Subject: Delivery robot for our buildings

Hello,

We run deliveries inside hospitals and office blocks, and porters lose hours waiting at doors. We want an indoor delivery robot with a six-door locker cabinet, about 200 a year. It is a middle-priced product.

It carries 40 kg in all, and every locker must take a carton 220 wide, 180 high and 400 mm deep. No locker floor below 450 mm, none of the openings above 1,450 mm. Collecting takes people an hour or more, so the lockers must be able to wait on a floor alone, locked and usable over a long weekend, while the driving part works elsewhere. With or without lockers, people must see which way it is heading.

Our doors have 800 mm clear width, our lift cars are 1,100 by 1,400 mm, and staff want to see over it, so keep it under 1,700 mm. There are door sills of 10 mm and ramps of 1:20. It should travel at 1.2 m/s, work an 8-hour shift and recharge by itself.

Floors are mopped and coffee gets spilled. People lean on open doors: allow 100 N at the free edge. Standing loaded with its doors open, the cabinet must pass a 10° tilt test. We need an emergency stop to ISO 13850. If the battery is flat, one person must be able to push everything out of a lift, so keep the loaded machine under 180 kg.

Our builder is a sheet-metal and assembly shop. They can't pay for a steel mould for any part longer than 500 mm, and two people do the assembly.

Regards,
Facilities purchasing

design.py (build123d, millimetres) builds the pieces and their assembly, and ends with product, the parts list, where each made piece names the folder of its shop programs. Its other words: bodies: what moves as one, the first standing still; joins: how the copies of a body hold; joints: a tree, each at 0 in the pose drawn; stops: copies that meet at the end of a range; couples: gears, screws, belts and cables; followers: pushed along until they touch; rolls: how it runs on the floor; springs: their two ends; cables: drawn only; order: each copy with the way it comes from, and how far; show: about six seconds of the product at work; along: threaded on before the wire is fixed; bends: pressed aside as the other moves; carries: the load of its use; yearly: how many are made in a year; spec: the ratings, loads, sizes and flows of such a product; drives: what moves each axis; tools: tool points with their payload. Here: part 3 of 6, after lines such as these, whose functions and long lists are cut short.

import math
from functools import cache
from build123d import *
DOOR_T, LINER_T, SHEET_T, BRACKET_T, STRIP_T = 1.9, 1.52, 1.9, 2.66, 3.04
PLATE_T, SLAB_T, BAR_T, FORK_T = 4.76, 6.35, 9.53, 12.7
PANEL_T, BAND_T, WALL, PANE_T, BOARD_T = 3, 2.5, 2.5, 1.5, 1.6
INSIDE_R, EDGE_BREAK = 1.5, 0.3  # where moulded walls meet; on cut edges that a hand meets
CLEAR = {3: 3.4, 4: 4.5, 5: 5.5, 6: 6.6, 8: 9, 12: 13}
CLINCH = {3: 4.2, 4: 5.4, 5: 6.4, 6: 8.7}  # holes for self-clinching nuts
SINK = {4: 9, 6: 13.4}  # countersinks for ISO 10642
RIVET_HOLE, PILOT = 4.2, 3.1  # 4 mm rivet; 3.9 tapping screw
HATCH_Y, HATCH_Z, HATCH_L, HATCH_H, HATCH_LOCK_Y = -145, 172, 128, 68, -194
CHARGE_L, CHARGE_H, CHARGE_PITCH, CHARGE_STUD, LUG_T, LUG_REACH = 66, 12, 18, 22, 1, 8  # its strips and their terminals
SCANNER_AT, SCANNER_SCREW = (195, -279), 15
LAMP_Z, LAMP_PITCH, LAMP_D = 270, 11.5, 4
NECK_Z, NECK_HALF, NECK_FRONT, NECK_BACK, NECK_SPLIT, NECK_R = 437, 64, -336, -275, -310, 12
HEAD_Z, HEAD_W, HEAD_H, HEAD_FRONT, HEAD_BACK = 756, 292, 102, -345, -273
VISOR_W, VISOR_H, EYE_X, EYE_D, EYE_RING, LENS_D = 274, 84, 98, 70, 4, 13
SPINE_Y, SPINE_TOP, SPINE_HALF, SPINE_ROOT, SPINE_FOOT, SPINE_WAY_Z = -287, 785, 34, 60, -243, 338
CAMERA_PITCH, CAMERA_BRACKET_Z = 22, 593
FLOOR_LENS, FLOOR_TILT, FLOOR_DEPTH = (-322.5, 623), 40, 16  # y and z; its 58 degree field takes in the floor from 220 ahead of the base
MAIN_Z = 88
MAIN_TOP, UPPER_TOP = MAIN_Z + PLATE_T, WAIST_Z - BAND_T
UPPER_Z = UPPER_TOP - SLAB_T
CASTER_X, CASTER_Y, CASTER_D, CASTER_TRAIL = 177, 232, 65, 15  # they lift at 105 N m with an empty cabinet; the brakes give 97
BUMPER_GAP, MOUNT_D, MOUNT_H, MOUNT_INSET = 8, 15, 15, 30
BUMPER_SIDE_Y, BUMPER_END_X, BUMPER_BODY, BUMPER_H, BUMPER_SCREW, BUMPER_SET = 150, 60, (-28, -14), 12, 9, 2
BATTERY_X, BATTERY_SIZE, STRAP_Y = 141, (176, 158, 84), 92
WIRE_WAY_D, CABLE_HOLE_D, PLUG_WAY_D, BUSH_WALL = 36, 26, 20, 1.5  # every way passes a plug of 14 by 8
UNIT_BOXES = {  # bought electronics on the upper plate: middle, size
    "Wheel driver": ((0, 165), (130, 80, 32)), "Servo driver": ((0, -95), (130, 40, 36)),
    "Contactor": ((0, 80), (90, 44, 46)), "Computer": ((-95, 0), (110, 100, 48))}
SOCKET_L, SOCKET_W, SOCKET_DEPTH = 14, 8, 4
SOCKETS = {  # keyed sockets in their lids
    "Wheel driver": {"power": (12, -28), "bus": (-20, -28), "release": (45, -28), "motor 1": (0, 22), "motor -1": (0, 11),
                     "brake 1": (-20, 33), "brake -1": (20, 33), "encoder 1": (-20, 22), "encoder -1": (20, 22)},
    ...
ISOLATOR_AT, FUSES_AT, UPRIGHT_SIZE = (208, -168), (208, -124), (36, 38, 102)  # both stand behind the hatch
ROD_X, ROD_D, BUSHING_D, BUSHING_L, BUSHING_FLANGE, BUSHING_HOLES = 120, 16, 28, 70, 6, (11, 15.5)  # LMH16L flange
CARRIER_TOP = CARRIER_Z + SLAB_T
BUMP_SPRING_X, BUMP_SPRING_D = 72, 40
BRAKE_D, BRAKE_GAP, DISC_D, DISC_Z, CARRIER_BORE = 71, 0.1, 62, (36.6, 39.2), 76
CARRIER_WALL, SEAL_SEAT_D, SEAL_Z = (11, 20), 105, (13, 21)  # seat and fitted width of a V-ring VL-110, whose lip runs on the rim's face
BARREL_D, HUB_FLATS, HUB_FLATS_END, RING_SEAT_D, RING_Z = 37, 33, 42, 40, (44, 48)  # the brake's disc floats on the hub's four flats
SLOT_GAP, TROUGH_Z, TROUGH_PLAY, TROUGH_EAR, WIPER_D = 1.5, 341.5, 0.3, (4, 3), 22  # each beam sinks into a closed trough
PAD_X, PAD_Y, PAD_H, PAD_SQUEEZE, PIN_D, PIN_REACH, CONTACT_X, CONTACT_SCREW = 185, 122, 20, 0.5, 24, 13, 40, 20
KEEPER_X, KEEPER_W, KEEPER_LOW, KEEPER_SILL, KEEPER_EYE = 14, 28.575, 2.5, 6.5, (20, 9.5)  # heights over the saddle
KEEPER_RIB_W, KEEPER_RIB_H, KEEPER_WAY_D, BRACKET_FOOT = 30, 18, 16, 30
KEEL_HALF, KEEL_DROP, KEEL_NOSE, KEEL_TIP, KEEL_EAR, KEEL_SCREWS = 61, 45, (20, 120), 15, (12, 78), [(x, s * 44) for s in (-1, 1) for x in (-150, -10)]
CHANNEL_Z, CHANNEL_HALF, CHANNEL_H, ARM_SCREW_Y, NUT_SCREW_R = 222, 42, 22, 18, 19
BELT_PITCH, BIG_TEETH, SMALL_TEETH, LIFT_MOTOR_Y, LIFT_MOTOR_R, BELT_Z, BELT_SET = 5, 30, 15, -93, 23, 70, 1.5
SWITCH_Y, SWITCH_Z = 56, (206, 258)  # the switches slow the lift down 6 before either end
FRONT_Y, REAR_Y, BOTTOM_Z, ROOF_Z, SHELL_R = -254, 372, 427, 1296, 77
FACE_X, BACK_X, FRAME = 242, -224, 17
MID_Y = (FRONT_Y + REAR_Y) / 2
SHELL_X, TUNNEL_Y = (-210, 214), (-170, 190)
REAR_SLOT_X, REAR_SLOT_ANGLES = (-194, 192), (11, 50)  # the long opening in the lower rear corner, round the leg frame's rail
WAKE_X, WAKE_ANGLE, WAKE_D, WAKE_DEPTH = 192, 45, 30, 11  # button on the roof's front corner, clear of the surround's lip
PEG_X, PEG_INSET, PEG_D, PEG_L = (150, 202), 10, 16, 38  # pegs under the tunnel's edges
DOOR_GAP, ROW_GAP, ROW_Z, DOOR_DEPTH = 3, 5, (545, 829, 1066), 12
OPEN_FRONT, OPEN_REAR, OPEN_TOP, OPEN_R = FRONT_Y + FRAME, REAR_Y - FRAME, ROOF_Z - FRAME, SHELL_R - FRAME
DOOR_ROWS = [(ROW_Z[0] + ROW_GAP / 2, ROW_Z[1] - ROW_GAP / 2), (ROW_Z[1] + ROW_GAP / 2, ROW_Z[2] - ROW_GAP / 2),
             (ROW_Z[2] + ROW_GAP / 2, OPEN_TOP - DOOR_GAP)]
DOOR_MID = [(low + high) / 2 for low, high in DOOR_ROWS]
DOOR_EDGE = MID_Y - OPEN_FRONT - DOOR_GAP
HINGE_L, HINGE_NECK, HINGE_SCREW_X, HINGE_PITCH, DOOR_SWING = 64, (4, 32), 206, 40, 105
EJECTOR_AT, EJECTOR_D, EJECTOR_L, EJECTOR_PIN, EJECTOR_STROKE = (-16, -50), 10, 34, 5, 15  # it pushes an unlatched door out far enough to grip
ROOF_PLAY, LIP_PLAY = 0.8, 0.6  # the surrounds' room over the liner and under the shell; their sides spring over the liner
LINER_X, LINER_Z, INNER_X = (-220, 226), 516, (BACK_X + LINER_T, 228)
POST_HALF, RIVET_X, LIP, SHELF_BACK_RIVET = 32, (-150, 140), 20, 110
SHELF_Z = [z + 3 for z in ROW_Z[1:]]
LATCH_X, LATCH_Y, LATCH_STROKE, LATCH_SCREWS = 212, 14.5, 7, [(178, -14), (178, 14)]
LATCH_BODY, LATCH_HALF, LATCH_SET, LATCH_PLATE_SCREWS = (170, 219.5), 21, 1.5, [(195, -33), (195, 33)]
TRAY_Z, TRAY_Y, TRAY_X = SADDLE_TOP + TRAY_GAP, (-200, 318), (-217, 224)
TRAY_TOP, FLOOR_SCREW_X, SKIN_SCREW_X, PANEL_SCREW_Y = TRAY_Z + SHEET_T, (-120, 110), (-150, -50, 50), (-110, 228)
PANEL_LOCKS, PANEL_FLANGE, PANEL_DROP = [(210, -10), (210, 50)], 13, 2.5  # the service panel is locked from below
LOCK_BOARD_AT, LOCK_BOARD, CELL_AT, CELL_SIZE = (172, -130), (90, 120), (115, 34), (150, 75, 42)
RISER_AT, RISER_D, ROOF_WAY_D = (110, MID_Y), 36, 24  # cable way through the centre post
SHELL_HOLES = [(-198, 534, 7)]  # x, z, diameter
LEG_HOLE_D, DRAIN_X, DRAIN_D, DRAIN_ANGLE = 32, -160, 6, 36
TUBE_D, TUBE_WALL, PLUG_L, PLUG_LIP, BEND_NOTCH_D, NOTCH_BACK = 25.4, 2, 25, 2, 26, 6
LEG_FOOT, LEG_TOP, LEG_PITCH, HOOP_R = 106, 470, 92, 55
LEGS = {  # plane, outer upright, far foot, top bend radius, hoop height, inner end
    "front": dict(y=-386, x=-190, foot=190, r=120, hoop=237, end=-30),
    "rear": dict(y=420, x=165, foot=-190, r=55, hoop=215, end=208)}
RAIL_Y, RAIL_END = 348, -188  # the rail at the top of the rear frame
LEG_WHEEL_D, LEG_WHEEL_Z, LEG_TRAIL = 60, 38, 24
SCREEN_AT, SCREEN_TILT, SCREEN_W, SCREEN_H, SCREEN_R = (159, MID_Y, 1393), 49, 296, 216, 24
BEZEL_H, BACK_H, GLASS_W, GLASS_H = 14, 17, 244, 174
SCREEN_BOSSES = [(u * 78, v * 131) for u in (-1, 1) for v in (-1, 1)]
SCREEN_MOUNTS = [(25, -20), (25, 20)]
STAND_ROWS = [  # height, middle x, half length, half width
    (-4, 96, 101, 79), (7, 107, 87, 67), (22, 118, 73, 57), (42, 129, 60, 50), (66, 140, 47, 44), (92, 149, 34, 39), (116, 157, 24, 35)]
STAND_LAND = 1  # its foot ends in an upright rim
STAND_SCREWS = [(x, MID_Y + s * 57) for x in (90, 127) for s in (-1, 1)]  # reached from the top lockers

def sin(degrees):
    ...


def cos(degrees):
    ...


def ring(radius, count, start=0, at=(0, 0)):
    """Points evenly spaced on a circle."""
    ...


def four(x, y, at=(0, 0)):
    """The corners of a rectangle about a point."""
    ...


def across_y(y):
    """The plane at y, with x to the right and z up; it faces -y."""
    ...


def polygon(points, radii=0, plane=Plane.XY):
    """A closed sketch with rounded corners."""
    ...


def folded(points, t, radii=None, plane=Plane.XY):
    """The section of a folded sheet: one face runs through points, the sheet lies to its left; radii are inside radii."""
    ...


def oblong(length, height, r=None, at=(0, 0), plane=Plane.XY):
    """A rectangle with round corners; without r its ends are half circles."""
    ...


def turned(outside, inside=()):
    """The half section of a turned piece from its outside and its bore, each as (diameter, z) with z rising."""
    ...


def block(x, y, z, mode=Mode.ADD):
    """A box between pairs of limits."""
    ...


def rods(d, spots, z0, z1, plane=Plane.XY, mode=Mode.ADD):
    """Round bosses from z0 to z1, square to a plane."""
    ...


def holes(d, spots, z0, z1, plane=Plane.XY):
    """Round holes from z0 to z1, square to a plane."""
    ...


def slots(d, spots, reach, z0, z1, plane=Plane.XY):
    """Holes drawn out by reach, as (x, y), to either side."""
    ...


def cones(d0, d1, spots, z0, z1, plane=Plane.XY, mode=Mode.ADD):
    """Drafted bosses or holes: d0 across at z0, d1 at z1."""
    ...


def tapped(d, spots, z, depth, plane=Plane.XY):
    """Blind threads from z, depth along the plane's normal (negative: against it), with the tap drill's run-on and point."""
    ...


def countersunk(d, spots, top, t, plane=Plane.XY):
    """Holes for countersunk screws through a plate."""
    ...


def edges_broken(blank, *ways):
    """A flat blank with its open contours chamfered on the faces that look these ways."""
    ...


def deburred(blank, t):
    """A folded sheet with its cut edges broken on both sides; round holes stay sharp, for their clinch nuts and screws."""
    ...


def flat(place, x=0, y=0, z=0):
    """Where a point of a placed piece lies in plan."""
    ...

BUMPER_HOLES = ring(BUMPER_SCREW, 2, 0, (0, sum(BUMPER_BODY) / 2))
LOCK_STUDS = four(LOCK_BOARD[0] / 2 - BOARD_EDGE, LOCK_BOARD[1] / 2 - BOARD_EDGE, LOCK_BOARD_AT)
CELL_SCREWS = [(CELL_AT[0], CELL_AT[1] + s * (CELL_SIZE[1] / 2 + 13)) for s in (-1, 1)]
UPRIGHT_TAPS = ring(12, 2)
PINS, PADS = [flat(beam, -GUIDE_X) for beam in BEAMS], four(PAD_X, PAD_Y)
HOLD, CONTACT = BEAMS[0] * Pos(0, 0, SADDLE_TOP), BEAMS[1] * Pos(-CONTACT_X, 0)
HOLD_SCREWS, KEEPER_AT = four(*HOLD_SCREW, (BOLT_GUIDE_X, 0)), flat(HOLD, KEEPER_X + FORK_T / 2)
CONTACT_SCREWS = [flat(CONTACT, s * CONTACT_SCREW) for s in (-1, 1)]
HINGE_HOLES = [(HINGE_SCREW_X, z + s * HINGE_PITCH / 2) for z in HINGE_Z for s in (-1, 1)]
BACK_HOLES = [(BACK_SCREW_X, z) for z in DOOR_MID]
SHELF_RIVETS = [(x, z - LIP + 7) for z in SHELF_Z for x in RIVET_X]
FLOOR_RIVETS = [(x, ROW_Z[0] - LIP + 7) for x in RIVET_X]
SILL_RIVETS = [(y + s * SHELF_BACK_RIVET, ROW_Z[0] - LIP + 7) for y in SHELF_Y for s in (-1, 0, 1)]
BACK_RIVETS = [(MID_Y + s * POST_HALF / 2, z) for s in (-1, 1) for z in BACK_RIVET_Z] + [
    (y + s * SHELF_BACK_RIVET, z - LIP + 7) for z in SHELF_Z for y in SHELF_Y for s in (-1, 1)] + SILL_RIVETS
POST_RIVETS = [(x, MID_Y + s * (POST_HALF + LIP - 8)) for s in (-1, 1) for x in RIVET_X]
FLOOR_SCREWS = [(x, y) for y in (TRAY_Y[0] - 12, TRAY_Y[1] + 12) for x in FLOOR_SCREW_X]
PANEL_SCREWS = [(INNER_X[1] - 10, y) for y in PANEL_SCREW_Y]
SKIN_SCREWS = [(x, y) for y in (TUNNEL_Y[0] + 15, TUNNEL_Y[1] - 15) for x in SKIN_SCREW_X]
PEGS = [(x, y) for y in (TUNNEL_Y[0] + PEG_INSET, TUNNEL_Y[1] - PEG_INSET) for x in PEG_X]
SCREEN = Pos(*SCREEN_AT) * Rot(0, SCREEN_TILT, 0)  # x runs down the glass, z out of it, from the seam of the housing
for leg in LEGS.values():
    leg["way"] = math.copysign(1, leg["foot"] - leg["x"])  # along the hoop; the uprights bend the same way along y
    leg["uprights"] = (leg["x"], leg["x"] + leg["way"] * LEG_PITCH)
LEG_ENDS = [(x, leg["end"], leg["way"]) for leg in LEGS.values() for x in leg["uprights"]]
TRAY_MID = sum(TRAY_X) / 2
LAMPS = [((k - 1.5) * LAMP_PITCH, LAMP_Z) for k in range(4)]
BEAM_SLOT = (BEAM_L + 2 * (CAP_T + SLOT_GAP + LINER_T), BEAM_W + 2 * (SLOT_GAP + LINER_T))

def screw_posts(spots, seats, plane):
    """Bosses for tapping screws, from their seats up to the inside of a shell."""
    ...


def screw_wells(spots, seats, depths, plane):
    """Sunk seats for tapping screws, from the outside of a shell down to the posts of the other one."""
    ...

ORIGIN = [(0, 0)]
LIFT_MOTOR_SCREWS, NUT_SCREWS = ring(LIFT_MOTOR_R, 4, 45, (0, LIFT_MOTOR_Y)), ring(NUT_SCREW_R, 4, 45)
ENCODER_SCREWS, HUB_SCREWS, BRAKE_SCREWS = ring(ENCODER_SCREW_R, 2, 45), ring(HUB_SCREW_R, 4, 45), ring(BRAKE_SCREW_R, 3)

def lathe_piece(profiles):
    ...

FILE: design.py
def make_docking_keel():  # z = 0 is its top
    (shoulder, tip), (long, wide), stop = KEEL_NOSE, KEEL_EAR, -BEAM_SLOT[0] / 2 - 3
    half = [(tip, KEEL_TIP), (shoulder, KEEL_HALF), (stop, KEEL_HALF), (stop, wide), (stop - long, wide)]
    radii = [10, 60, 2, 3, 6]
    with BuildPart() as part:
        extrude(polygon([*half, *((x, -y) for x, y in half[::-1])], radii + radii[::-1]), -BAR_T)
        countersunk(6, [(x, -y) for x, y in KEEL_SCREWS], BAR_T, BAR_T, Plane(Rot(180, 0, 0)))
    return part.part


# ================================================================ cabinet: carcass
LINER_TOP = OPEN_TOP - ROOF_PLAY
WALL_FRONT, WALL_REAR, CEILING, FLOOR_Z = OPEN_FRONT + LINER_T, OPEN_REAR - LINER_T, LINER_TOP - LINER_T, ROW_Z[0] - LINER_T
SHELF_HALF = (MID_Y - POST_HALF - WALL_FRONT) / 2
RELIEF = 4.5


def along_x(points, t, x0, x1, radii=None):
    """A folded section, seen from the doors, from x0 to x1."""
    extrude(folded(points, t, radii, Plane.YZ.offset(x0)), x1 - x0)


def along_y(points, t, y0, y1):
    """A folded section, seen from the head, from y0 to y1."""
    extrude(folded(points, t, plane=across_y(y1)), y1 - y0)


def make_cabinet_tray():
    (y0, y1), (x0, x1), z = TRAY_Y, TRAY_X, (TRAY_Z, TRAY_TOP)
    top = FLOOR_Z - SHEET_T
    with BuildPart() as part:
        along_x([(y0 - 22, top), (y0, top), (y0, TRAY_Z), (y1, TRAY_Z), (y1, top), (y1 + 22, top)], SHEET_T, x0 + RELIEF, x1 - RELIEF)
        along_y([(x0, TRAY_Z + 34), (x0, TRAY_Z), (x1, TRAY_Z), (x1, TRAY_Z + 34)], SHEET_T, y0 + RELIEF, y1 - RELIEF)
        for leg, y in zip(LEGS.values(), TRAY_Y):
            holes(TUBE_D + 0.6, [(x, LEG_TOP) for x in leg["uprights"]], -3, 3, across_y(y))
        holes(CLINCH[4], FLOOR_SCREWS, top, FLOOR_Z)
        holes(CLEAR[8], PINS + PADS, *z)
        holes(CLINCH[4], SKIN_SCREWS + CELL_SCREWS, *z)
        holes(CLINCH[6], PANEL_LOCKS, *z)
        holes(CLEAR[4], PEGS, *z)
        holes(CLINCH[3], LOCK_STUDS, *z)
        holes(CLEAR[3], CONTACT_SCREWS, *z)
        holes(CLEAR[6], KEEL_SCREWS, *z)
        holes(PLUG_WAY_D, [flat(CONTACT)], *z)
        extrude(oblong(FORK_T + 0.6, KEEPER_W + 0.6, 0, KEEPER_AT, Plane.XY.offset(TRAY_Z)), SHEET_T, mode=Mode.SUBTRACT)
    return part.part


def make_leg_bracket():
    """An angle right across the tray, with the holes of both leg frames."""
    half = TRAY_X[1] - TRAY_MID - 2 * SHEET_T - 0.3
    with BuildPart() as part:
        along_x([(-BRACKET_FOOT, TRAY_TOP), (BRACKET_T, TRAY_TOP), (BRACKET_T, LEG_TOP + 18)], BRACKET_T, -half, half)
        holes(CLEAR[12], [(way * (x - TRAY_MID), LEG_TOP) for x, y, way in LEG_ENDS], -BRACKET_T, 0, Plane.XZ)
        holes(7.5, [(x - TRAY_MID, y - LEGS["front"]["end"]) for x, y in KEEL_SCREWS[:2]], TRAY_TOP, TRAY_TOP + BRACKET_T)
    return part.part


def make_liner():
    with BuildPart() as part:
        arch = [(OPEN_REAR, LINER_Z), (OPEN_REAR, LINER_TOP), (OPEN_FRONT, LINER_TOP), (OPEN_FRONT, LINER_Z)]
        along_x(arch, LINER_T, *LINER_X, [OPEN_R - LINER_T] * 2)
        holes(RIVET_HOLE, SHELF_RIVETS + FLOOR_RIVETS, -400, 400, Plane.XZ)
        holes(CLEAR[4], HINGE_HOLES + BACK_HOLES, -400, 400, Plane.XZ)
        holes(RIVET_HOLE, POST_RIVETS, CEILING, LINER_TOP)
        holes(ROOF_WAY_D, [RISER_AT], CEILING, LINER_TOP)
        holes(9, STAND_SCREWS, CEILING, LINER_TOP)  # for the screws and their driver
    return part.part


def make_locker_floor():
    z = FLOOR_Z, ROW_Z[0]
    with BuildPart() as part:
        along_x([(WALL_REAR, z[1] - LIP), (WALL_REAR, z[1]), (WALL_FRONT, z[1]), (WALL_FRONT, z[1] - LIP)], LINER_T, INNER_X[0] + RELIEF, INNER_X[1])
        along_y([(0, z[1]), (INNER_X[0], z[1]), (INNER_X[0], z[1] - LIP)], LINER_T, WALL_FRONT + RELIEF, WALL_REAR - RELIEF)
        holes(RIVET_HOLE, SILL_RIVETS, INNER_X[0], INNER_X[0] + LINER_T, Plane.YZ)
        holes(RIVET_HOLE, FLOOR_RIVETS, -400, 400, Plane.XZ)
        holes(RIVET_HOLE, POST_RIVETS, *z)
        holes(CLEAR[4], FLOOR_SCREWS, *z)
        holes(5, PANEL_SCREWS, *z)
        holes(RISER_D, [RISER_AT], *z)
        holes(KEEPER_WAY_D, [KEEPER_AT], *z)
    return part.part


def divider(way):
    """One wall of the centre post: way -1 faces the front column, 1 the rear one."""
    face, (x0, x1) = MID_Y - POST_HALF, INNER_X
    with BuildPart() as part:
        along_x([(face - LIP, CEILING - LINER_T), (face, CEILING - LINER_T), (face, ROW_Z[0] + LINER_T), (face - LIP, ROW_Z[0] + LINER_T)],
                LINER_T, x0 + RELIEF, x1 - RELIEF)
        section = [(x0, MID_Y - 0.3), (x0, face), (x1, face), (x1, MID_Y - 0.3)]
        extrude(folded(section, LINER_T, plane=Plane.XY.offset(ROW_Z[0] + RELIEF)), CEILING - ROW_Z[0] - 2 * RELIEF)
        holes(RIVET_HOLE, BACK_RIVETS[:4], x0, x0 + LINER_T, Plane.YZ)
        holes(RIVET_HOLE, SHELF_RIVETS, -LINER_T, 0, across_y(face))
        holes(RIVET_HOLE, POST_RIVETS[:2], ROW_Z[0], CEILING)
        holes(CLINCH[4], [(x, mid + z) for mid in DOOR_MID for x, z in LATCH_PLATE_SCREWS], -LINER_T, 0, across_y(face))
        holes(EJECTOR_D + 0.3, [(MID_Y + EJECTOR_AT[0], mid - way * EJECTOR_AT[1]) for mid in DOOR_MID], x1 - LINER_T, x1, Plane.YZ)
        for mid in DOOR_MID:  # windows for the latches, slots for the strikers
            block((LATCH_BODY[0] - 6, LATCH_BODY[1] + 2), (face, face + LINER_T), (mid - LATCH_HALF - 2, mid + LATCH_HALF + 2), Mode.SUBTRACT)
            block((x1 - LINER_T, x1), (MID_Y - 25, MID_Y), (mid - 4, mid + 4), Mode.SUBTRACT)
        if way > 0:
            mirror(about=across_y(MID_Y), mode=Mode.REPLACE)
    return part.part


def make_front_divider():
    return divider(-1)


def make_rear_divider():
    return divider(1)


def make_latch_plate():
    face = across_y(-POST_HALF)
    with BuildPart() as part:
        extrude(oblong(64, 84, 5, (191, 0), face), LINER_T)
        holes(CLEAR[4], LATCH_SCREWS, 0, LINER_T, face)
        slots(CLEAR[4], LATCH_PLATE_SCREWS, (LATCH_SET, 0), 0, LINER_T, face)  # to set the door flush
    return part.part


def make_shelf():
    x0, x1 = INNER_X
    with BuildPart() as part:
        along_x([(SHELF_HALF, -LIP), (SHELF_HALF, 0), (-SHELF_HALF, 0), (-SHELF_HALF, -LIP)], LINER_T, x0 + RELIEF, x1 - RELIEF)
        along_y([(x1, -12), (x1, 0), (x0, 0), (x0, -LIP)], LINER_T, RELIEF - SHELF_HALF, SHELF_HALF - RELIEF)
        holes(RIVET_HOLE, [(s * SHELF_BACK_RIVET, 7 - LIP) for s in (-1, 1)], x0, x0 + LINER_T, Plane.YZ)
        holes(RIVET_HOLE, [(x, z - SHELF_Z[0]) for x, z in SHELF_RIVETS[:2]], -SHELF_HALF, SHELF_HALF, Plane.XZ)
    return part.part


# ================================================================ cabinet: skin and doors
DRAIN = Plane(origin=(DRAIN_X, FRONT_Y + SHELL_R, BOTTOM_Z + SHELL_R), z_dir=(0, -cos(DRAIN_ANGLE), -sin(DRAIN_ANGLE))).offset(SHELL_R)
WAKE = Plane(origin=(WAKE_X, FRONT_Y + SHELL_R, ROOF_Z - SHELL_R), x_dir=(1, 0, 0), z_dir=(0, -cos(WAKE_ANGLE), sin(WAKE_ANGLE))).offset(SHELL_R)

def shell_blank():
    (y0, y1), ledge = TUNNEL_Y, TRAY_Z - SHEET_T
    section = [(y1 - 25, ledge), (y1, ledge), (y1, BOTTOM_Z), (REAR_Y, BOTTOM_Z), (REAR_Y, ROOF_Z), (FRONT_Y, ROOF_Z), (FRONT_Y, BOTTOM_Z),
               (y0, BOTTOM_Z), (y0, ledge), (y0 + 25, ledge)]
    with BuildPart() as part:
        along_x(section, SHEET_T, *SHELL_X, [SHEET_T] * 2 + [SHELL_R - SHEET_T] * 4 + [SHEET_T] * 2)
        for x, z, d in SHELL_HOLES:
            holes(d, [(x, z)], -SHEET_T, 0, across_y(FRONT_Y))
        corner = (REAR_Y - SHELL_R, BOTTOM_Z + SHELL_R)
        wedge = [corner, *((corner[0] + 2 * SHELL_R * cos(angle), corner[1] - 2 * SHELL_R * sin(angle)) for angle in REAR_SLOT_ANGLES)]
        extrude(polygon(wedge, 0, Plane.YZ.offset(REAR_SLOT_X[0])), REAR_SLOT_X[1] - REAR_SLOT_X[0], mode=Mode.SUBTRACT)
        holes(CLEAR[4], SKIN_SCREWS + PEGS, ledge, TRAY_Z)
        holes(4.3, STAND_SCREWS, ROOF_Z - SHEET_T, ROOF_Z)
        holes(ROOF_WAY_D, [RISER_AT], ROOF_Z - SHEET_T, ROOF_Z)
    return part.part


def make_cabinet_shell():
    with BuildPart() as part:
        add(deburred(shell_blank(), SHEET_T))
        holes(LEG_HOLE_D, [(x, LEG_TOP) for x in LEGS["front"]["uprights"]], -40, 40, across_y(FRONT_Y))
        holes(DRAIN_D, ORIGIN, -4, 1, DRAIN)
        holes(WAKE_D, ORIGIN, -6, 1, WAKE)
    return part.part


PEG = [(PEG_D - 6, 0), (PEG_D, 3), (PEG_D, PEG_D), (10, PEG_D), (10, PEG_L - 0.5), (9, PEG_L)]


def make_guide_peg():
    with BuildPart() as part:
        revolve(turned(PEG), Axis.Z)
        tapped(4, ORIGIN, PEG_L, -10)
    return part.part


SURROUNDS = {  # edge of the shell, face, outer and inner nose radius, end of the lip under the shell, end of the inner leg
    "door": (SHELL_X[1], FACE_X - 4, 12, 5, SHELL_X[1] - 6, HINGE_SCREW_X - 12), "back": (SHELL_X[0], BACK_X, 10, 0, SHELL_X[0] + 5, SHELL_X[0] + 6)}
SURROUND_WALL, SURROUND_LEG = 2, 5
SURROUND_PATH = [(TUNNEL_Y[0] - 4, BOTTOM_Z + FRAME / 2), (FRONT_Y + FRAME / 2, BOTTOM_Z + FRAME / 2), (FRONT_Y + FRAME / 2, ROOF_Z - FRAME / 2),
                 (REAR_Y - FRAME / 2, ROOF_Z - FRAME / 2), (REAR_Y - FRAME / 2, BOTTOM_Z + FRAME / 2), (TUNNEL_Y[1] + 4, BOTTOM_Z + FRAME / 2)]


def surround_section(name):
    """The extruded section, as x and depth under the cabinet's outside."""
    edge, face, r, eased, lip, leg = SURROUNDS[name]
    way, w, under_shell = math.copysign(1, face - edge), SURROUND_WALL, SHEET_T + LIP_PLAY
    points = [(edge, 0), (face, 0), (face, FRAME), (leg + way * 3, FRAME), (leg, FRAME - 1.5), (leg, FRAME - SURROUND_LEG),
              (face - way * w, FRAME - SURROUND_LEG), (face - way * w, w), (edge + way * w, w), (edge + way * w, under_shell + w),
              (lip, under_shell + w), (lip, under_shell + 1), (lip + way * 3, under_shell), (edge, under_shell)]  # leg and lip have lead-ins
    return polygon(points, [0, r, eased, 0, 0, 0, 0, r - 2 * w, 0, 0, 0, 0, 0, 0])


def surround(name, screws):
    with BuildPart() as part:
        with BuildLine(Plane.YZ) as path:
            FilletPolyline(*SURROUND_PATH, radius=SHELL_R - FRAME / 2)
        start = Plane(origin=(0, SURROUND_PATH[0][0], BOTTOM_Z), x_dir=(1, 0, 0), z_dir=(0, -1, 0))
        sweep(start.location * surround_section(name), path.line)
        holes(4, screws, 0, SURROUND_LEG, across_y(OPEN_FRONT))
        holes(4, screws, -SURROUND_LEG, 0, across_y(OPEN_REAR))
    return part.part


def make_door_surround():
    return surround("door", HINGE_HOLES)


def make_back_surround():
    return surround("back", BACK_HOLES)


def back_panel_blank():  # of steel, which also balances the doors
    edge, r, low = 1, OPEN_R - 1, BOTTOM_Z + FRAME + 1
    with BuildPart() as part:
        extrude(oblong(OPEN_REAR - OPEN_FRONT - 2 * edge, OPEN_TOP - edge - low, r, (MID_Y, (OPEN_TOP - edge + low) / 2), Plane.YZ.offset(BACK_X)), LINER_T)
        holes(RIVET_HOLE, BACK_RIVETS, BACK_X, BACK_X + LINER_T, Plane.YZ)
    return part.part


def make_back_panel():
    return edges_broken(back_panel_blank(), RIGHT)


def service_panel_blank():
    """Two pegs in its top flange stand in the locker floor, and two locks hold its bottom flange up under the tray."""
    low, r, back = TRAY_Z - SHEET_T, OPEN_R - DOOR_GAP, FACE_X - PANEL_FLANGE
    y0, y1, ((lock_x, first), (_, last)) = MID_Y - DOOR_EDGE, MID_Y + DOOR_EDGE, PANEL_LOCKS
    with BuildPart() as part:
        extrude(polygon([(y0, low), (y1, low), (y1, FLOOR_Z - RELIEF), (y0, FLOOR_Z - RELIEF)], [r, r, 0, 0], Plane.YZ.offset(FACE_X)), -SHEET_T)
        block((back, FACE_X), (y0 + r + 3, y1 - r - 3), (low, low + RELIEF), Mode.SUBTRACT)  # flanges and tabs
        along_y([(back, low), (FACE_X, low), (FACE_X, low + 10)], SHEET_T, y0 + r + 5, y1 - r - 5)
        along_y([(FACE_X, FLOOR_Z - 10), (FACE_X, FLOOR_Z), (back, FLOOR_Z)], SHEET_T, y0, y1)
        block((lock_x - 12, back), (first - 15, last + 15), (low, TRAY_Z))
        for x, y in PANEL_SCREWS:
            block((x - 10, back), (y - 20, y + 20), (FLOOR_Z - SHEET_T, FLOOR_Z))
        holes(7, PANEL_LOCKS, low, TRAY_Z)
        holes(CLINCH[4], PANEL_SCREWS, FLOOR_Z - SHEET_T, FLOOR_Z)
    return part.part


def make_service_panel():
    return deburred(service_panel_blank(), SHEET_T)


def door_blank(row, way=-1):
    """A door about the middle of the centre post: a skin with three folded edges; way -1 is the front column."""
    half, near = (DOOR_ROWS[row][1] - DOOR_ROWS[row][0]) / 2, -DOOR_GAP / 2
    r, back = (OPEN_R + 2) * (row == 2), FACE_X - DOOR_DEPTH
    with BuildPart() as part:
        fold = 3 * DOOR_T
        skin = [(-DOOR_EDGE, -half), (near - fold, -half), (near - fold, half), (-DOOR_EDGE, half)]
        extrude(polygon(skin, [0, 0, 0, r], Plane.YZ.offset(FACE_X)), -DOOR_T)
        for s, start in ((-1, 10 - DOOR_EDGE), (1, 10 + r - DOOR_EDGE)):
            block((back, FACE_X), (start - 1.5, 0), (s * (half - fold), s * half), Mode.SUBTRACT)
            along_y([(FACE_X, 0), (FACE_X, s * half), (back, s * half)][::s], DOOR_T, start, near - fold)
        extrude(folded([(FACE_X, near - 20), (FACE_X, near), (back, near)], DOOR_T, plane=Plane.XY.offset(fold - half)), 2 * (half - fold))
        if way > 0:
            mirror(about=Plane.XZ, mode=Mode.REPLACE)
    return part.part


def make_lower_door():
    return deburred(door_blank(0), DOOR_T)


def make_middle_door():
    return deburred(door_blank(1), DOOR_T)


def make_top_front_door():
    return deburred(door_blank(2), DOOR_T)


def make_top_rear_door():
    return deburred(door_blank(2, 1), DOOR_T)


def make_striker():
    inside, half = FACE_X - DOOR_T, SHEET_T / 2
    with BuildPart() as part:
        along_y([(LATCH_X - 9, -half), (inside, -half), (inside, 24)], SHEET_T, -LATCH_Y - 8.5, -LATCH_Y + 8.5)
        extrude(oblong(11, 10, 1, (LATCH_X + 1.5, -LATCH_Y), Plane.XY.offset(-half)), SHEET_T, mode=Mode.SUBTRACT)
    return part.part


# ================================================================ cabinet: screen
@cache
def screen_body(way, wall=0):
    """The bezel (way 1) or the back (-1) of the screen's housing, from their seam; with wall, the room in it."""
    height, taper, r = ((BACK_H, 14, 10), (BEZEL_H, 10, 8))[way > 0]
    start = Plane.XY.offset(-way * bool(wall))
    with BuildPart() as part:
        extrude(oblong(SCREEN_H - 2 * wall, SCREEN_W - 2 * wall, SCREEN_R - wall, plane=start), way * (height - wall + bool(wall)), taper=taper)
        fillet(part.faces().sort_by(Axis.Z)[-(way > 0)].edges(), r - wall)
    return part.part


def make_screen_bezel():
    with BuildPart() as part:
        add(screen_body(1))
        add(screen_body(1, WALL), mode=Mode.SUBTRACT)
        extrude(oblong(GLASS_H, GLASS_W, 3, plane=Plane.XY.offset(BEZEL_H)), -PANE_T, mode=Mode.SUBTRACT)
        extrude(oblong(GLASS_H - 8, GLASS_W - 8, 2), BEZEL_H, mode=Mode.SUBTRACT)
        screw_posts(SCREEN_BOSSES, [0] * 4, Plane.XY)
    return part.part


def make_screen_back():
    with BuildPart() as part:
        add(screen_body(-1))
        add(screen_body(-1, WALL), mode=Mode.SUBTRACT)
        screw_wells(SCREEN_BOSSES, [0] * 4, [BACK_H] * 4, Plane.XY)
        holes(4.3, SCREEN_MOUNTS, -BACK_H, 0)
        holes(PLUG_WAY_D, ORIGIN, -BACK_H, 0)
    return part.part


STAND_TOP = Plane(SCREEN * Pos(0, 0, -BACK_H))


@cache
def stand_body(wall=0):
    """The foot of the screen, cut to the slope of its back; with wall, the room in it."""
    with BuildPart() as part:
        loft([Face(Pos(x + wall / 3, MID_Y, ROOF_Z + z - wall / 3) * Wire.make_ellipse(max(a, b) - wall, min(a, b) - wall).rotate(Axis.Z, 90 * (b > a)))
              for z, x, a, b in STAND_ROWS])
        split(bisect_by=STAND_TOP.offset(-wall), keep=Keep.BOTTOM)
        if wall:
            fillet(part.faces().filter_by(STAND_TOP)[0].edges(), INSIDE_R)
    return part.part


def stand_moulding():
    with BuildPart() as part:
        add(stand_body())
        split(bisect_by=Plane.XY.offset(ROOF_Z + STAND_LAND), keep=Keep.TOP)
        extrude(part.faces().sort_by(Axis.Z)[0], STAND_LAND)
        add(stand_body(WALL), mode=Mode.SUBTRACT)
        with BuildPart():  # bosses
            cones(7, 8, STAND_SCREWS, ROOF_Z, ROOF_Z + 45)
            cones(PILOT + 0.1, PILOT - 0.7, STAND_SCREWS, ROOF_Z, ROOF_Z + 45, mode=Mode.SUBTRACT)
            add(stand_body(WALL / 2), mode=Mode.INTERSECT)
    return part.part


def make_screen_stand():
    with BuildPart() as part:
        add(stand_moulding())
        holes(4.3, SCREEN_MOUNTS, -6, 0, STAND_TOP)
        holes(PLUG_WAY_D, ORIGIN, -6, 0, STAND_TOP)
    return part.part


# ================================================================ cabinet: legs
PLUG = ([(TUBE_D - 0.4, 0), (TUBE_D - 0.4, PLUG_LIP), (TUBE_D - 2 * TUBE_WALL - 0.3, PLUG_LIP), (TUBE_D - 2 * TUBE_WALL - 0.3, PLUG_L - 2),
         (TUBE_D - 2 * TUBE_WALL - 1, PLUG_L)], [(12, 0), (12, PLUG_L)])  # M12 for the casters' stems


def leg_tube(end, name):
    """The centre line of a tube of a leg frame, its bend radius, and its notches as point and axis."""
    leg = LEGS[end]
    y, x, way, (outer, inner) = leg["y"], leg["x"], leg["way"], leg["uprights"]
    foot, tip = LEG_FOOT + PLUG_LIP, leg["end"] - way * PLUG_LIP
    return {
        "long": ([(outer, y, foot), (outer, y, LEG_TOP), (outer, tip, LEG_TOP)], leg["r"], []),
        "short": ([(inner, y, leg["hoop"] + NOTCH_BACK), (inner, y, LEG_TOP), (inner, tip, LEG_TOP)], leg["r"], [((inner, y, leg["hoop"]), (1, 0, 0))]),
        "hoop": ([(x + way * NOTCH_BACK, y, leg["hoop"]), (leg["foot"], y, leg["hoop"]), (leg["foot"], y, foot)], HOOP_R, [((x, y, leg["hoop"]), (0, 0, 1))]),
    }[name]


def tube(points, radius, notches, notch=TUBE_D):
    with BuildPart() as part:
        with BuildLine() as path:
            FilletPolyline(*points, radius=radius) if radius else Line(*points)
        with BuildSketch(Plane(origin=points[0], z_dir=Vector(points[1]) - Vector(points[0]))):
            Circle(TUBE_D / 2)
            Circle(TUBE_D / 2 - TUBE_WALL, mode=Mode.SUBTRACT)
        sweep(path=path.line)
        for point, axis in notches:
            holes(notch, ORIGIN, -TUBE_D, TUBE_D, Plane(origin=point, z_dir=axis))
    return part.part


def cross_tube(span):
    """A straight tube along x between two uprights."""
    return [(NOTCH_BACK, 0, 0), (span - NOTCH_BACK, 0, 0)], 0, [((x, 0, 0), (0, 0, 1)) for x in (0, span)]


LOW_BAR_L = LEGS["rear"]["x"] - LEGS["rear"]["foot"]
RAIL = [(NOTCH_BACK, 0, 0), (LEGS["rear"]["uprights"][1] - RAIL_END, 0, 0)], 0, [((0, 0, 0), (0, 0, 1))]


def make_front_long_upright():
    return tube(*leg_tube("front", "long"))


def make_front_short_upright():
    return tube(*leg_tube("front", "short"))


def make_front_hoop():
    return tube(*leg_tube("front", "hoop"))


def make_rear_long_upright():
    return tube(*leg_tube("rear", "long"))


def make_rear_short_upright():
    return tube(*leg_tube("rear", "short"))


def make_rear_hoop():
    return tube(*leg_tube("rear", "hoop"))


def make_front_rung():
    return tube(*cross_tube(LEG_PITCH), BEND_NOTCH_D)


def make_rear_rung():
    return tube(*cross_tube(LEG_PITCH))


def make_low_bar():
    return tube(*cross_tube(LOW_BAR_L))


def make_rear_rail():
    return tube(*RAIL)


def make_tube_plug():
    return lathe_piece(PLUG)


# ================================================================ bought parts, to their catalogue sizes
HEADS = {"ISO4762": {3: (5.5, 3), 4: (7, 4), 5: (8.5, 5), 6: (10, 6), 12: (18, 12)},
         "ISO7380": {3: (5.7, 1.65), 4: (7.6, 2.2), 6: (10.5, 3.3), 8: (14, 4.4)}, "TAPPING": {3.9: (7.4, 3.2)}}


@cache
def screw(name):
    """A standard screw; its origin is where the head bears, and the shank points to -z."""
    standard, size = name.split()
    d, length = (float(n) for n in size.lstrip("M").split("x"))
    tip = [(0.8, -length), (d, 3 - length)] if standard == "TAPPING" else [(0.8 * d, -length), (d, 0.1 * d - length)]
    if standard in HEADS:
        wide, high = HEADS[standard][d]
        crown = [(wide, 0.9 * high), (0.9 * wide, high)] if standard == "ISO4762" else [(wide, 0.2 * high), (0.8 * wide, 0.65 * high), (0.5 * wide, high)]
        head = [(d, 0), (wide, 0), *crown]
    else:
        high, head = 0, [(d, (d - SINK[d]) / 2), (SINK[d], 0)] if standard == "ISO10642" else [(d, 0)]
    with BuildPart() as part:
        revolve(turned(tip + head), Axis.Z)
        with BuildSketch(Plane.XY.offset(high)):
            RegularPolygon(d * (0.45 if standard == "ISO4762" else 0.32), 6)
        extrude(amount=-0.35 * d, mode=Mode.SUBTRACT)
    return part.part


@cache
def sleeve(bore, d, z0, z1):
    """A plain ring or tube: a bearing ring, a buffer, a spacer, a motor's ring."""
    with BuildPart() as part:
        rods(d, ORIGIN, z0, z1)
        if bore:
            holes(bore, ORIGIN, z0, z1)
    return part.part


BEARINGS = {"6005": (25, 32, 41.5, 47, 12), "6902": (15, 19.2, 24.5, 28, 7), "7201": (12, 18.4, 26.5, 32, 10)}


def bearing(name, outer):
    """One ring of a sealed bearing; balls and seals go with the outer one."""
    bore, race, shoulder, d, w = BEARINGS[name]
    edge = lambda size, back: [(size + back, 0), (size, 0.3), (size, w - 0.3), (size + back, w)]
    seals = [(shoulder, 0), (shoulder, 0.4), (race + 0.2, 0.4), (race + 0.2, w - 0.4), (shoulder, w - 0.4), (shoulder, w)]
    return lathe_piece((edge(d, -0.6), seals) if outer else ([(race, 0), (race, w)], edge(bore, 0.6)))


def hexagon(flats, z0, z1):
    with BuildSketch(Plane.XY.offset(z0), mode=Mode.PRIVATE) as sketch:
        RegularPolygon(flats / 2, 6, major_radius=False)
    extrude(sketch.sketch, z1 - z0)


@cache
def nut(d, flats, high):
    with BuildPart() as part:
        hexagon(flats, 0, high)
        corner = flats / cos(30) + 0.1
        revolve(turned([(flats, 0), (corner, flats / 16), (corner, high - flats / 16), (flats, high)], [(d, 0), (d, high)]), Axis.Z, mode=Mode.INTERSECT)
    return part.part


@cache
def nylon_nut(d, flats, high, collar):
    """A nut with a nylon insert, ISO 10511."""
    with BuildPart() as part:
        add(nut(d, flats, high))
        revolve(turned([(0.94 * flats, high), (0.8 * flats, collar)], [(d, high), (d, collar)]), Axis.Z)
    return part.part


@cache
def clinch_nut(d):
    """Its body stands on z = 0, the face of the sheet."""
    wide, high = {3: (6.3, 1.5), 4: (7.9, 2), 5: (8.7, 2), 6: (11, 4)}[d]
    return lathe_piece(([(CLINCH[d], -0.9), (CLINCH[d], 0), (wide, 0), (wide, high)], [(d, -0.9), (d, high)]))


def make_rivet():
    grip = 2 * LINER_T
    return lathe_piece(([(2, -grip - 2.3), (7, -grip), (4, -grip), (4, 0), (7, 0), (2, 2.3)],))


def lock_nut(d, face, outside, high):
    """A slotted bearing nut, GUK, which its nylon insert locks."""
    slotted = 0.7 * high
    with BuildPart() as part:
        revolve(turned([(face, 0), (outside, 1.5), (outside, slotted), (face, slotted), (face - 1, high)], [(d, 0), (d, high)]), Axis.Z)
        with PolarLocations(outside / 2, 4):
            Box(3, 4, 2 * high, mode=Mode.SUBTRACT)
    return part.part


def standoff(length):
    with BuildPart() as part:
        hexagon(5.5, 0, length)
        rods(3, ORIGIN, -6, 0)
        holes(3, ORIGIN, length - 6, length)
    return part.part


def shaft(length, thread):
    """Ground 16 mm shaft, sold cut to length with both ends tapped."""
    with BuildPart() as part:
        revolve(turned([(ROD_D - 1, 0), (ROD_D, 0.5), (ROD_D, length - 0.5), (ROD_D - 1, length)]), Axis.Z)
        holes(thread, ORIGIN, 0, 18)
        holes(thread, ORIGIN, length - 18, length)
    return part.part


def make_flanged_bushing():
    """Its flange stands on z = 0 and its body hangs under it."""
    with BuildPart() as part:
        rods(BUSHING_D, ORIGIN, BUSHING_FLANGE - BUSHING_L, 0)
        rods(48, ORIGIN, 0, BUSHING_FLANGE)
        block((-17, 17), (-30, 30), (-BUSHING_L, BUSHING_FLANGE), Mode.INTERSECT)
        holes(ROD_D + 0.04, ORIGIN, -BUSHING_L, BUSHING_FLANGE)
        for end, way in ((BUSHING_FLANGE, -1), (BUSHING_FLANGE - BUSHING_L, 1)):
            cones(ROD_D + 2, ROD_D, ORIGIN, end, end + way, mode=Mode.SUBTRACT)
        holes(CLEAR[4], four(*BUSHING_HOLES), 0, BUSHING_FLANGE)
    return part.part


def make_brake():
    """Magnet, springs and armature, and a counter plate on three pillars, which set the gap."""
    with BuildPart() as part:
        rods(BRAKE_D, ORIGIN, 20, DISC_Z[0] - BRAKE_GAP)
        rods(BRAKE_D, ORIGIN, DISC_Z[1] + BRAKE_GAP, DISC_Z[1] + 2)
        rods(3.5, ring(BRAKE_D / 2 - 2, 3, 60), DISC_Z[0] - 1, DISC_Z[1] + 1)
        holes(BARREL_D + 1.5, ORIGIN, 20, HUB_FLATS_END)
        holes(3, BRAKE_SCREWS, 20, 28)
    return part.part


def make_brake_disc():
    with BuildPart() as part:
        with BuildSketch(Plane.XY.offset(DISC_Z[0])):
            Circle(DISC_D / 2)
            with BuildSketch(mode=Mode.SUBTRACT):
                Circle(BARREL_D / 2 + 0.15)
                Rectangle(HUB_FLATS + 0.1, HUB_FLATS + 0.1, mode=Mode.INTERSECT)
        extrude(amount=DISC_Z[1] - DISC_Z[0])
    return part.part


def make_wheel_seal():
    """A V-ring, stretched onto its seat, into which it is drawn; its lip is drawn 0.2 into the rim."""
    bore, d, (back, lip) = SEAL_SEAT_D - 2.2, SEAL_SEAT_D + 13, SEAL_Z
    outside = [(d, back), (d - 1, back + 5), (SEAL_SEAT_D + 3, back + 5.4), (d, lip - 0.6), (d - 1, lip + 0.2)]
    return lathe_piece((outside, [(bore, back), (bore, back + 6), (d - 2, lip + 0.2)]))


def make_encoder_head():
    section = turned([(CARRIER_BORE - 0.1, 43), (CARRIER_BORE - 0.1, 49)], [(55.4, 43), (55.4, 49)])
    with BuildPart() as part:
        revolve(Rot(0, 0, 155) * section, Axis.Z, 50)
    return part.part


def make_bump_spring():
    high = UPPER_Z - CARRIER_TOP
    return lathe_piece(([(6, -10), (6, 0), (BUMP_SPRING_D, 0), (BUMP_SPRING_D, high - 6), (BUMP_SPRING_D - 8, high)],))


def make_steering_encoder():
    with BuildPart() as part:
        revolve(turned([(60, 0), (60, 3), (46, 3), (46, 16)], [(30.2, 0), (30.2, 16)]), Axis.Z)
        holes(CLEAR[3], ENCODER_SCREWS, 0, 3)
    return part.part


def gear_motor(d, length, pilot, shaft_d, screws):
    """The case of a planetary gear motor with its face on z = 0 and its shaft toward -z."""
    with BuildPart() as part:
        revolve(turned([(pilot, -2), (pilot, 0), (d, 0), (d, 0.4 * length), (d - 3, 0.4 * length), (d - 3, 0.45 * length), (d, 0.45 * length),
                        (d, 0.85 * length), (d - 5, 0.85 * length), (d - 5, length)]), Axis.Z)
        holes(shaft_d + 0.1, ORIGIN, -2, 15)
        holes(4, ring(screws, 4, 45), 0, 9)
    return part.part


def motor_shaft(d, length):
    with BuildPart() as part:
        rods(d, ORIGIN, -length, 15)
        block((d / 2 - 0.5, d), (-d, d), (-length, -4), Mode.SUBTRACT)
    return part.part


def pitch_r(teeth):
    return teeth * BELT_PITCH / math.tau


def pulley(teeth, hub):
    """A flanged HTD 5M pulley about its belt's middle, bored 10, with a set screw in its hub."""
    r = pitch_r(teeth) - 0.57
    with BuildPart() as part:
        rods(2 * r, ORIGIN, -5.5, 5.5)
        holes(3.05, ring(r - 0.6, teeth), -5.5, 5.5)
        rods(2 * r + 6, ORIGIN, -6.5, -5.5)
        rods(2 * r + 6, ORIGIN, 5.5, 6.5)
        rods(hub, ORIGIN, 6.5, 13.5)
        holes(10, ORIGIN, -7, 14)
        holes(4, [(0, 10)], 0, hub, Plane.YZ)
    return part.part


def make_lift_belt():
    with BuildPart() as part:
        for grow, mode in ((1.2, Mode.ADD), (-0.57, Mode.SUBTRACT)):
            big, small = pitch_r(BIG_TEETH) + grow, pitch_r(SMALL_TEETH) + grow
            lean = math.degrees(math.asin((big - small) / -LIFT_MOTOR_Y))
            a, b = (big * cos(lean), -big * sin(lean)), (small * cos(lean), LIFT_MOTOR_Y - small * sin(lean))
            with BuildSketch(Plane.XY.offset(BELT_Z)):
                with BuildLine():
                    ThreePointArc(a, (0, big), (-a[0], a[1]))
                    Line((-a[0], a[1]), (-b[0], b[1]))
                    ThreePointArc((-b[0], b[1]), (0, LIFT_MOTOR_Y - small), b)
                    Line(b, a)
                make_face()
            extrude(amount=4.5, both=True, mode=mode)
    return part.part


LIFT_SEAT, LIFT_THREAD_Z = MAIN_TOP, BELT_Z + 14


def make_ball_screw():
    with BuildPart() as part:
        revolve(turned([(10, BELT_Z - 7), (10, LIFT_THREAD_Z), (12, LIFT_THREAD_Z), (12, LIFT_SEAT + 20), (16, LIFT_SEAT + 20), (16, 284), (14, 285)]), Axis.Z)
        block((4.5, 8), (-5, 5), (BELT_Z - 7, LIFT_THREAD_Z - 0.5), Mode.SUBTRACT)
    return part.part


def make_ball_nut():
    with BuildPart() as part:
        revolve(turned([(48, -10), (48, 0), (28, 0), (28, 32)], [(16.1, -10), (16.1, 32)]), Axis.Z)
        block((-30, 30), (-20, 20), (-10, 32), Mode.INTERSECT)
        holes(CLEAR[5], NUT_SCREWS + ring(NUT_SCREW_R, 2), -10, 0)
    return part.part


SWITCH_REACH = SWITCH_Y + BRACKET_T - CHANNEL_HALF - 1.2  # screwed in to 1.2 from the channel, then locked


def make_limit_switch():
    with BuildPart() as part:
        rods(8, ORIGIN, -SWITCH_REACH, 16)
        hexagon(13, 0, 4)
    return part.part


def grommet(d, length, wall=2.5):
    return lathe_piece(([(d + 2 * wall, -2), (d + 2 * wall, 0), (d + 0.4, 0), (d + 0.4, length)], [(d - 2 * wall, -2), (d - 2 * wall, length)]))


def make_rod_wiper():
    """z = 0 is the trough's floor; its lip is drawn 0.15 into the rod."""
    outside = [(WIPER_D + 0.4, -3), (WIPER_D + 0.4, 0), (WIPER_D + 4, 0), (WIPER_D + 4, 0.8), (ROD_D + 1.5, 1.6)]
    return lathe_piece((outside, [(ROD_D + 2, -3), (ROD_D + 2, -0.5), (ROD_D - 0.3, 1), (ROD_D - 0.3, 1.6)]))


def make_floor_plug():
    return lathe_piece(([(KEEPER_WAY_D + 1, -1.2), (KEEPER_WAY_D + 4, 0), (KEEPER_WAY_D + 0.4, 0), (KEEPER_WAY_D + 0.4, 4)],))


def make_keel_spacer():
    with BuildPart() as part:
        hexagon(13, 0, KEEL_DROP)
        holes(6, ORIGIN, 0, 15)
        holes(6, ORIGIN, KEEL_DROP - 15, KEEL_DROP)
    return part.part


def make_rubber_pad():
    return lathe_piece(([(30, 0), (30, PAD_H - 2), (26, PAD_H)], [(8, 0), (8, 10), (0, 10), (0, PAD_H)]))


def make_base_caster_stem():
    return lathe_piece(([(50, MAIN_Z - 8), (50, MAIN_Z), (12, MAIN_Z), (12, MAIN_Z + 20)],))


def make_base_caster_fork():
    r = CASTER_D / 2
    with BuildPart() as part:
        rods(50, ORIGIN, MAIN_Z - 16, MAIN_Z - 8)
        extrude(polygon([(-22, MAIN_Z - 15), (CASTER_TRAIL - 10, r - 16), (CASTER_TRAIL + 22, r - 6), (24, MAIN_Z - 15)], [0, 9, 9, 0], Plane.YZ), 5, both=True)
        holes(8.1, [(CASTER_TRAIL, r)], -6, 6, Plane.YZ)
    return part.part


def make_base_caster_wheel():
    r = CASTER_D / 2
    with BuildPart() as part:
        for s in (-1, 1):
            revolve(polygon([(0, s * 5.2), (r, s * 5.2), (r, s * 24), (0, s * 24)], [0, 7, 7, 0], Plane.XZ), Axis.Z)
        rods(8, ORIGIN, -6, 6)
    return part.part


def make_leg_caster_stem():
    with BuildPart() as part:
        revolve(turned([(41, 75), (41, 78), (30, 81), (14, 81), (14, LEG_FOOT), (12, LEG_FOOT), (12, LEG_FOOT + 18)]), Axis.Z)
        hexagon(19, 81, 88)
    return part.part


def make_leg_caster_fork():
    cheek = [(-17, 72), (LEG_TRAIL - 8, LEG_WHEEL_Z - 12), (LEG_TRAIL + 11, LEG_WHEEL_Z - 5), (17, 72)]
    with BuildPart() as part:
        revolve(turned([(38, 70.5), (43, 72.5), (43, 75)]), Axis.Z)
        for y in (-12.5, 15):
            extrude(polygon(cheek, [0, 6, 6, 0], across_y(y)), 2.5, dir=(0, -1, 0))
        rods(8, [(LEG_TRAIL, LEG_WHEEL_Z)], -17, 17, Plane.XZ)
    return part.part


def make_leg_caster_wheel():
    r = LEG_WHEEL_D / 2
    with BuildPart() as part:
        section = [(4.05, -12.3), (10, -12.3), (12, -9), (19, -9), (21, -11.5), (r, -11.5)]
        revolve(polygon([*section, *((x, -z) for x, z in section[::-1])], [0] * 5 + [7, 7] + [0] * 5, Plane.XZ), Axis.Z)
    return part.part


def make_battery():
    with BuildPart() as part:
        extrude(oblong(*BATTERY_SIZE[:2], 6), BATTERY_SIZE[2])
        chamfer(part.faces().sort_by(Axis.Z)[-1].edges(), 2)
    return part.part


def make_cabinet_battery():
    with BuildPart() as part:
        extrude(oblong(CELL_SIZE[0], CELL_SIZE[1], 4), CELL_SIZE[2])
        chamfer(part.faces().sort_by(Axis.Z)[-1].edges(), 2)
    return part.part


def eared_case(length, width, high):
    extrude(oblong(length, width, 2), high)
    extrude(oblong(length + 24, 20, 4), 2)
    holes(CLEAR[4], ring(length / 2 + 6, 2), 0, 2)


def electronics_box(name, fins=0):
    """A cased unit with cooling fins and keyed sockets in its lid."""
    length, width, high = UNIT_BOXES[name][1]
    with BuildPart() as part:
        eared_case(length, width, high)
        for k in range(fins):
            y = (k - (fins - 1) / 2) * 8
            block((-length / 2, -length / 2 + 30), (y - 2, y + 2), (high - 6, high), Mode.SUBTRACT)
        with Locations(*(Pos(x, y, high) for x, y in SOCKETS[name].values())):
            Box(SOCKET_L, SOCKET_W, 2 * SOCKET_DEPTH, mode=Mode.SUBTRACT)
            with Locations((3, SOCKET_W / 2)):
                Box(2, 2, 2 * SOCKET_DEPTH, mode=Mode.SUBTRACT)
    return part.part


def upright_case():
    extrude(oblong(*UPRIGHT_SIZE[:2], 2), UPRIGHT_SIZE[2])
    holes(4, UPRIGHT_TAPS, 0, 9)


def make_isolator():
    face, z = UPRIGHT_SIZE[0] / 2, HATCH_Z - MAIN_TOP
    with BuildPart() as part:
        upright_case()
        rods(30, [(0, z)], face, face + 6, Plane.YZ)
        block((face + 6, face + 14), (-4, 4), (z - 15, z + 15))
    return part.part


def make_fuse_box():
    with BuildPart() as part:
        upright_case()
        with Locations(*(Pos(UPRIGHT_SIZE[0] / 2, 0, HATCH_Z - MAIN_TOP + 9 * k) for k in range(-2, 3))):
            Box(12, 19, 5)
    return part.part


def module(size):
    with BuildPart() as part:
        eared_case(*size)
    return part.part


def make_bumper_switch():
    with BuildPart() as part:
        block((-BUMPER_SCREW - 5, BUMPER_SCREW + 5), BUMPER_BODY, (0, BUMPER_H))
        rods(6, [(0, BUMPER_H / 2)], 4.8, -BUMPER_BODY[1], Plane.XZ)
        slots(CLEAR[3], BUMPER_HOLES, (0, BUMPER_SET), 0, BUMPER_H)
    return part.part


def make_skirt_mount():
    """z = 0 is its tapped face."""
    return lathe_piece(([(MOUNT_D, 0), (MOUNT_D, MOUNT_H), (4, MOUNT_H), (4, MOUNT_H + 8)], [(4, 0), (4, 4.5), (0, 4.5), (0, MOUNT_H + 8)]))


def make_ring_terminal():
    with BuildPart() as part:
        extrude(oblong(LUG_REACH + 7, 8, at=(LUG_REACH / 2 - 0.5, 0)), -LUG_T)
        rods(4.5, [(LUG_REACH, 0)], -10, 0)
        holes(4.3, ORIGIN, -LUG_T, 0)
    return part.part


def make_release_key_switch():
    """z = 0 is the face of its panel."""
    with BuildPart() as part:
        revolve(turned([(20, -32), (20, -14), (22, -14), (22, 0), (27, 0), (26, 2), (14, 2), (14, 3)]), Axis.Z)
        block((-1, 1), (-4, 4), (-10, 3), Mode.SUBTRACT)
    return part.part

def make_wake_button():
    with BuildPart() as part:
        rods(WAKE_D - 0.2, ORIGIN, -WAKE_DEPTH, 0)
        add(sleeve(WAKE_D - 6, WAKE_D - 5, -1, 0), mode=Mode.SUBTRACT)
    return part.part


def make_panel_lock():
    with BuildPart() as part:
        revolve(turned([(5, -9), (6, -8.5), (6, 0), (16, 0), (16, 5), (14, 6)]), Axis.Z)
        add(sleeve(6, 10, 2, 6), mode=Mode.SUBTRACT)
    return part.part


def make_scanner():
    with BuildPart() as part:
        revolve(turned([(49, 0), (50, 1), (50, 19), (47, 21), (42, 21), (44, 23), (44, 39), (40, 41)]), Axis.Z)
        holes(3, ring(SCANNER_SCREW, 2), 0, 8)
    return part.part


def sonar(pitch, d, wall):
    """Two transducers on one housing; z = 0 is the inside of the wall that they look through."""
    with BuildPart() as part:
        extrude(oblong(pitch + d + 8, d + 6, 3), -12)
        rods(d - 0.3, ring(pitch / 2, 2), 0, wall + 0.6)
        holes(d - 5, ring(pitch / 2, 2), wall - 0.6, wall + 0.6)
    return part.part


def camera(width, high, depth):
    """A camera's case, standing on its back with z along its line of sight."""
    extrude(oblong(width, high, 6), depth)
    holes(4, ring(CAMERA_PITCH / 2, 2), 0, 8)


def make_depth_camera():
    depth = SPINE_Y - NECK_FRONT - 7
    with BuildPart() as part:
        camera(84, 44, depth)
        rods(16, [(-26, 0), (0, 0), (26, 0)], depth, depth + 3)
    return part.part


def make_floor_camera():
    with BuildPart() as part:
        camera(80, 22, FLOOR_DEPTH)
        holes(9, ring(25, 2), FLOOR_DEPTH - 0.5, FLOOR_DEPTH)
    return part.part


def make_head_camera():
    with BuildPart() as part:
        camera(34, 48, 40)
        rods(LENS_D - 0.6, ORIGIN, 40, SPINE_Y - HEAD_FRONT - 0.4)
    return part.part


def make_eye_display():
    glass = EYE_D - 2 * EYE_RING - 0.4
    return lathe_piece(([(EYE_D - 2, -12), (EYE_D - 2, -WALL), (glass, -WALL), (glass, 0)],))


def make_speaker():
    return lathe_piece(([(26, -22), (26, -12), (48, -5), (50, -5), (50, 0)], [(0, -22), (0, -8), (38, 0)]))


def make_pod_sensor():
    return lathe_piece(([(9.7, -12), (9.7, 0.4), (27, 0.4), (27, 1.4), (24, 2.4)],))


def make_charge_lamps():
    with BuildPart() as part:
        block((-24, 24), (12.5, 24), (-4, 3))
        rods(LAMP_D - 0.2, [(x, 0) for x, z in LAMPS], -13, -3.2, Plane.XZ)
    return part.part


def make_light_strip():
    with BuildPart() as part:
        block((-110, 110), (-5, 5), (-1.4, 0))
    return part.part


def make_stop_button():
    """Mushroom head on a 22 mm shank; z = 0 is the face of its panel."""
    return lathe_piece(([(22, -9), (22, 0), (29, 0), (29, 9), (24, 9), (24, 13), (34, 13), (34, 20), (30, 23), (16, 24.5)],))


def make_stop_contacts():
    with BuildPart() as part:
        extrude(oblong(30, 38, 3, plane=Plane.XY.offset(-2)), -36)
        holes(22, ORIGIN, -12, 0)
    return part.part
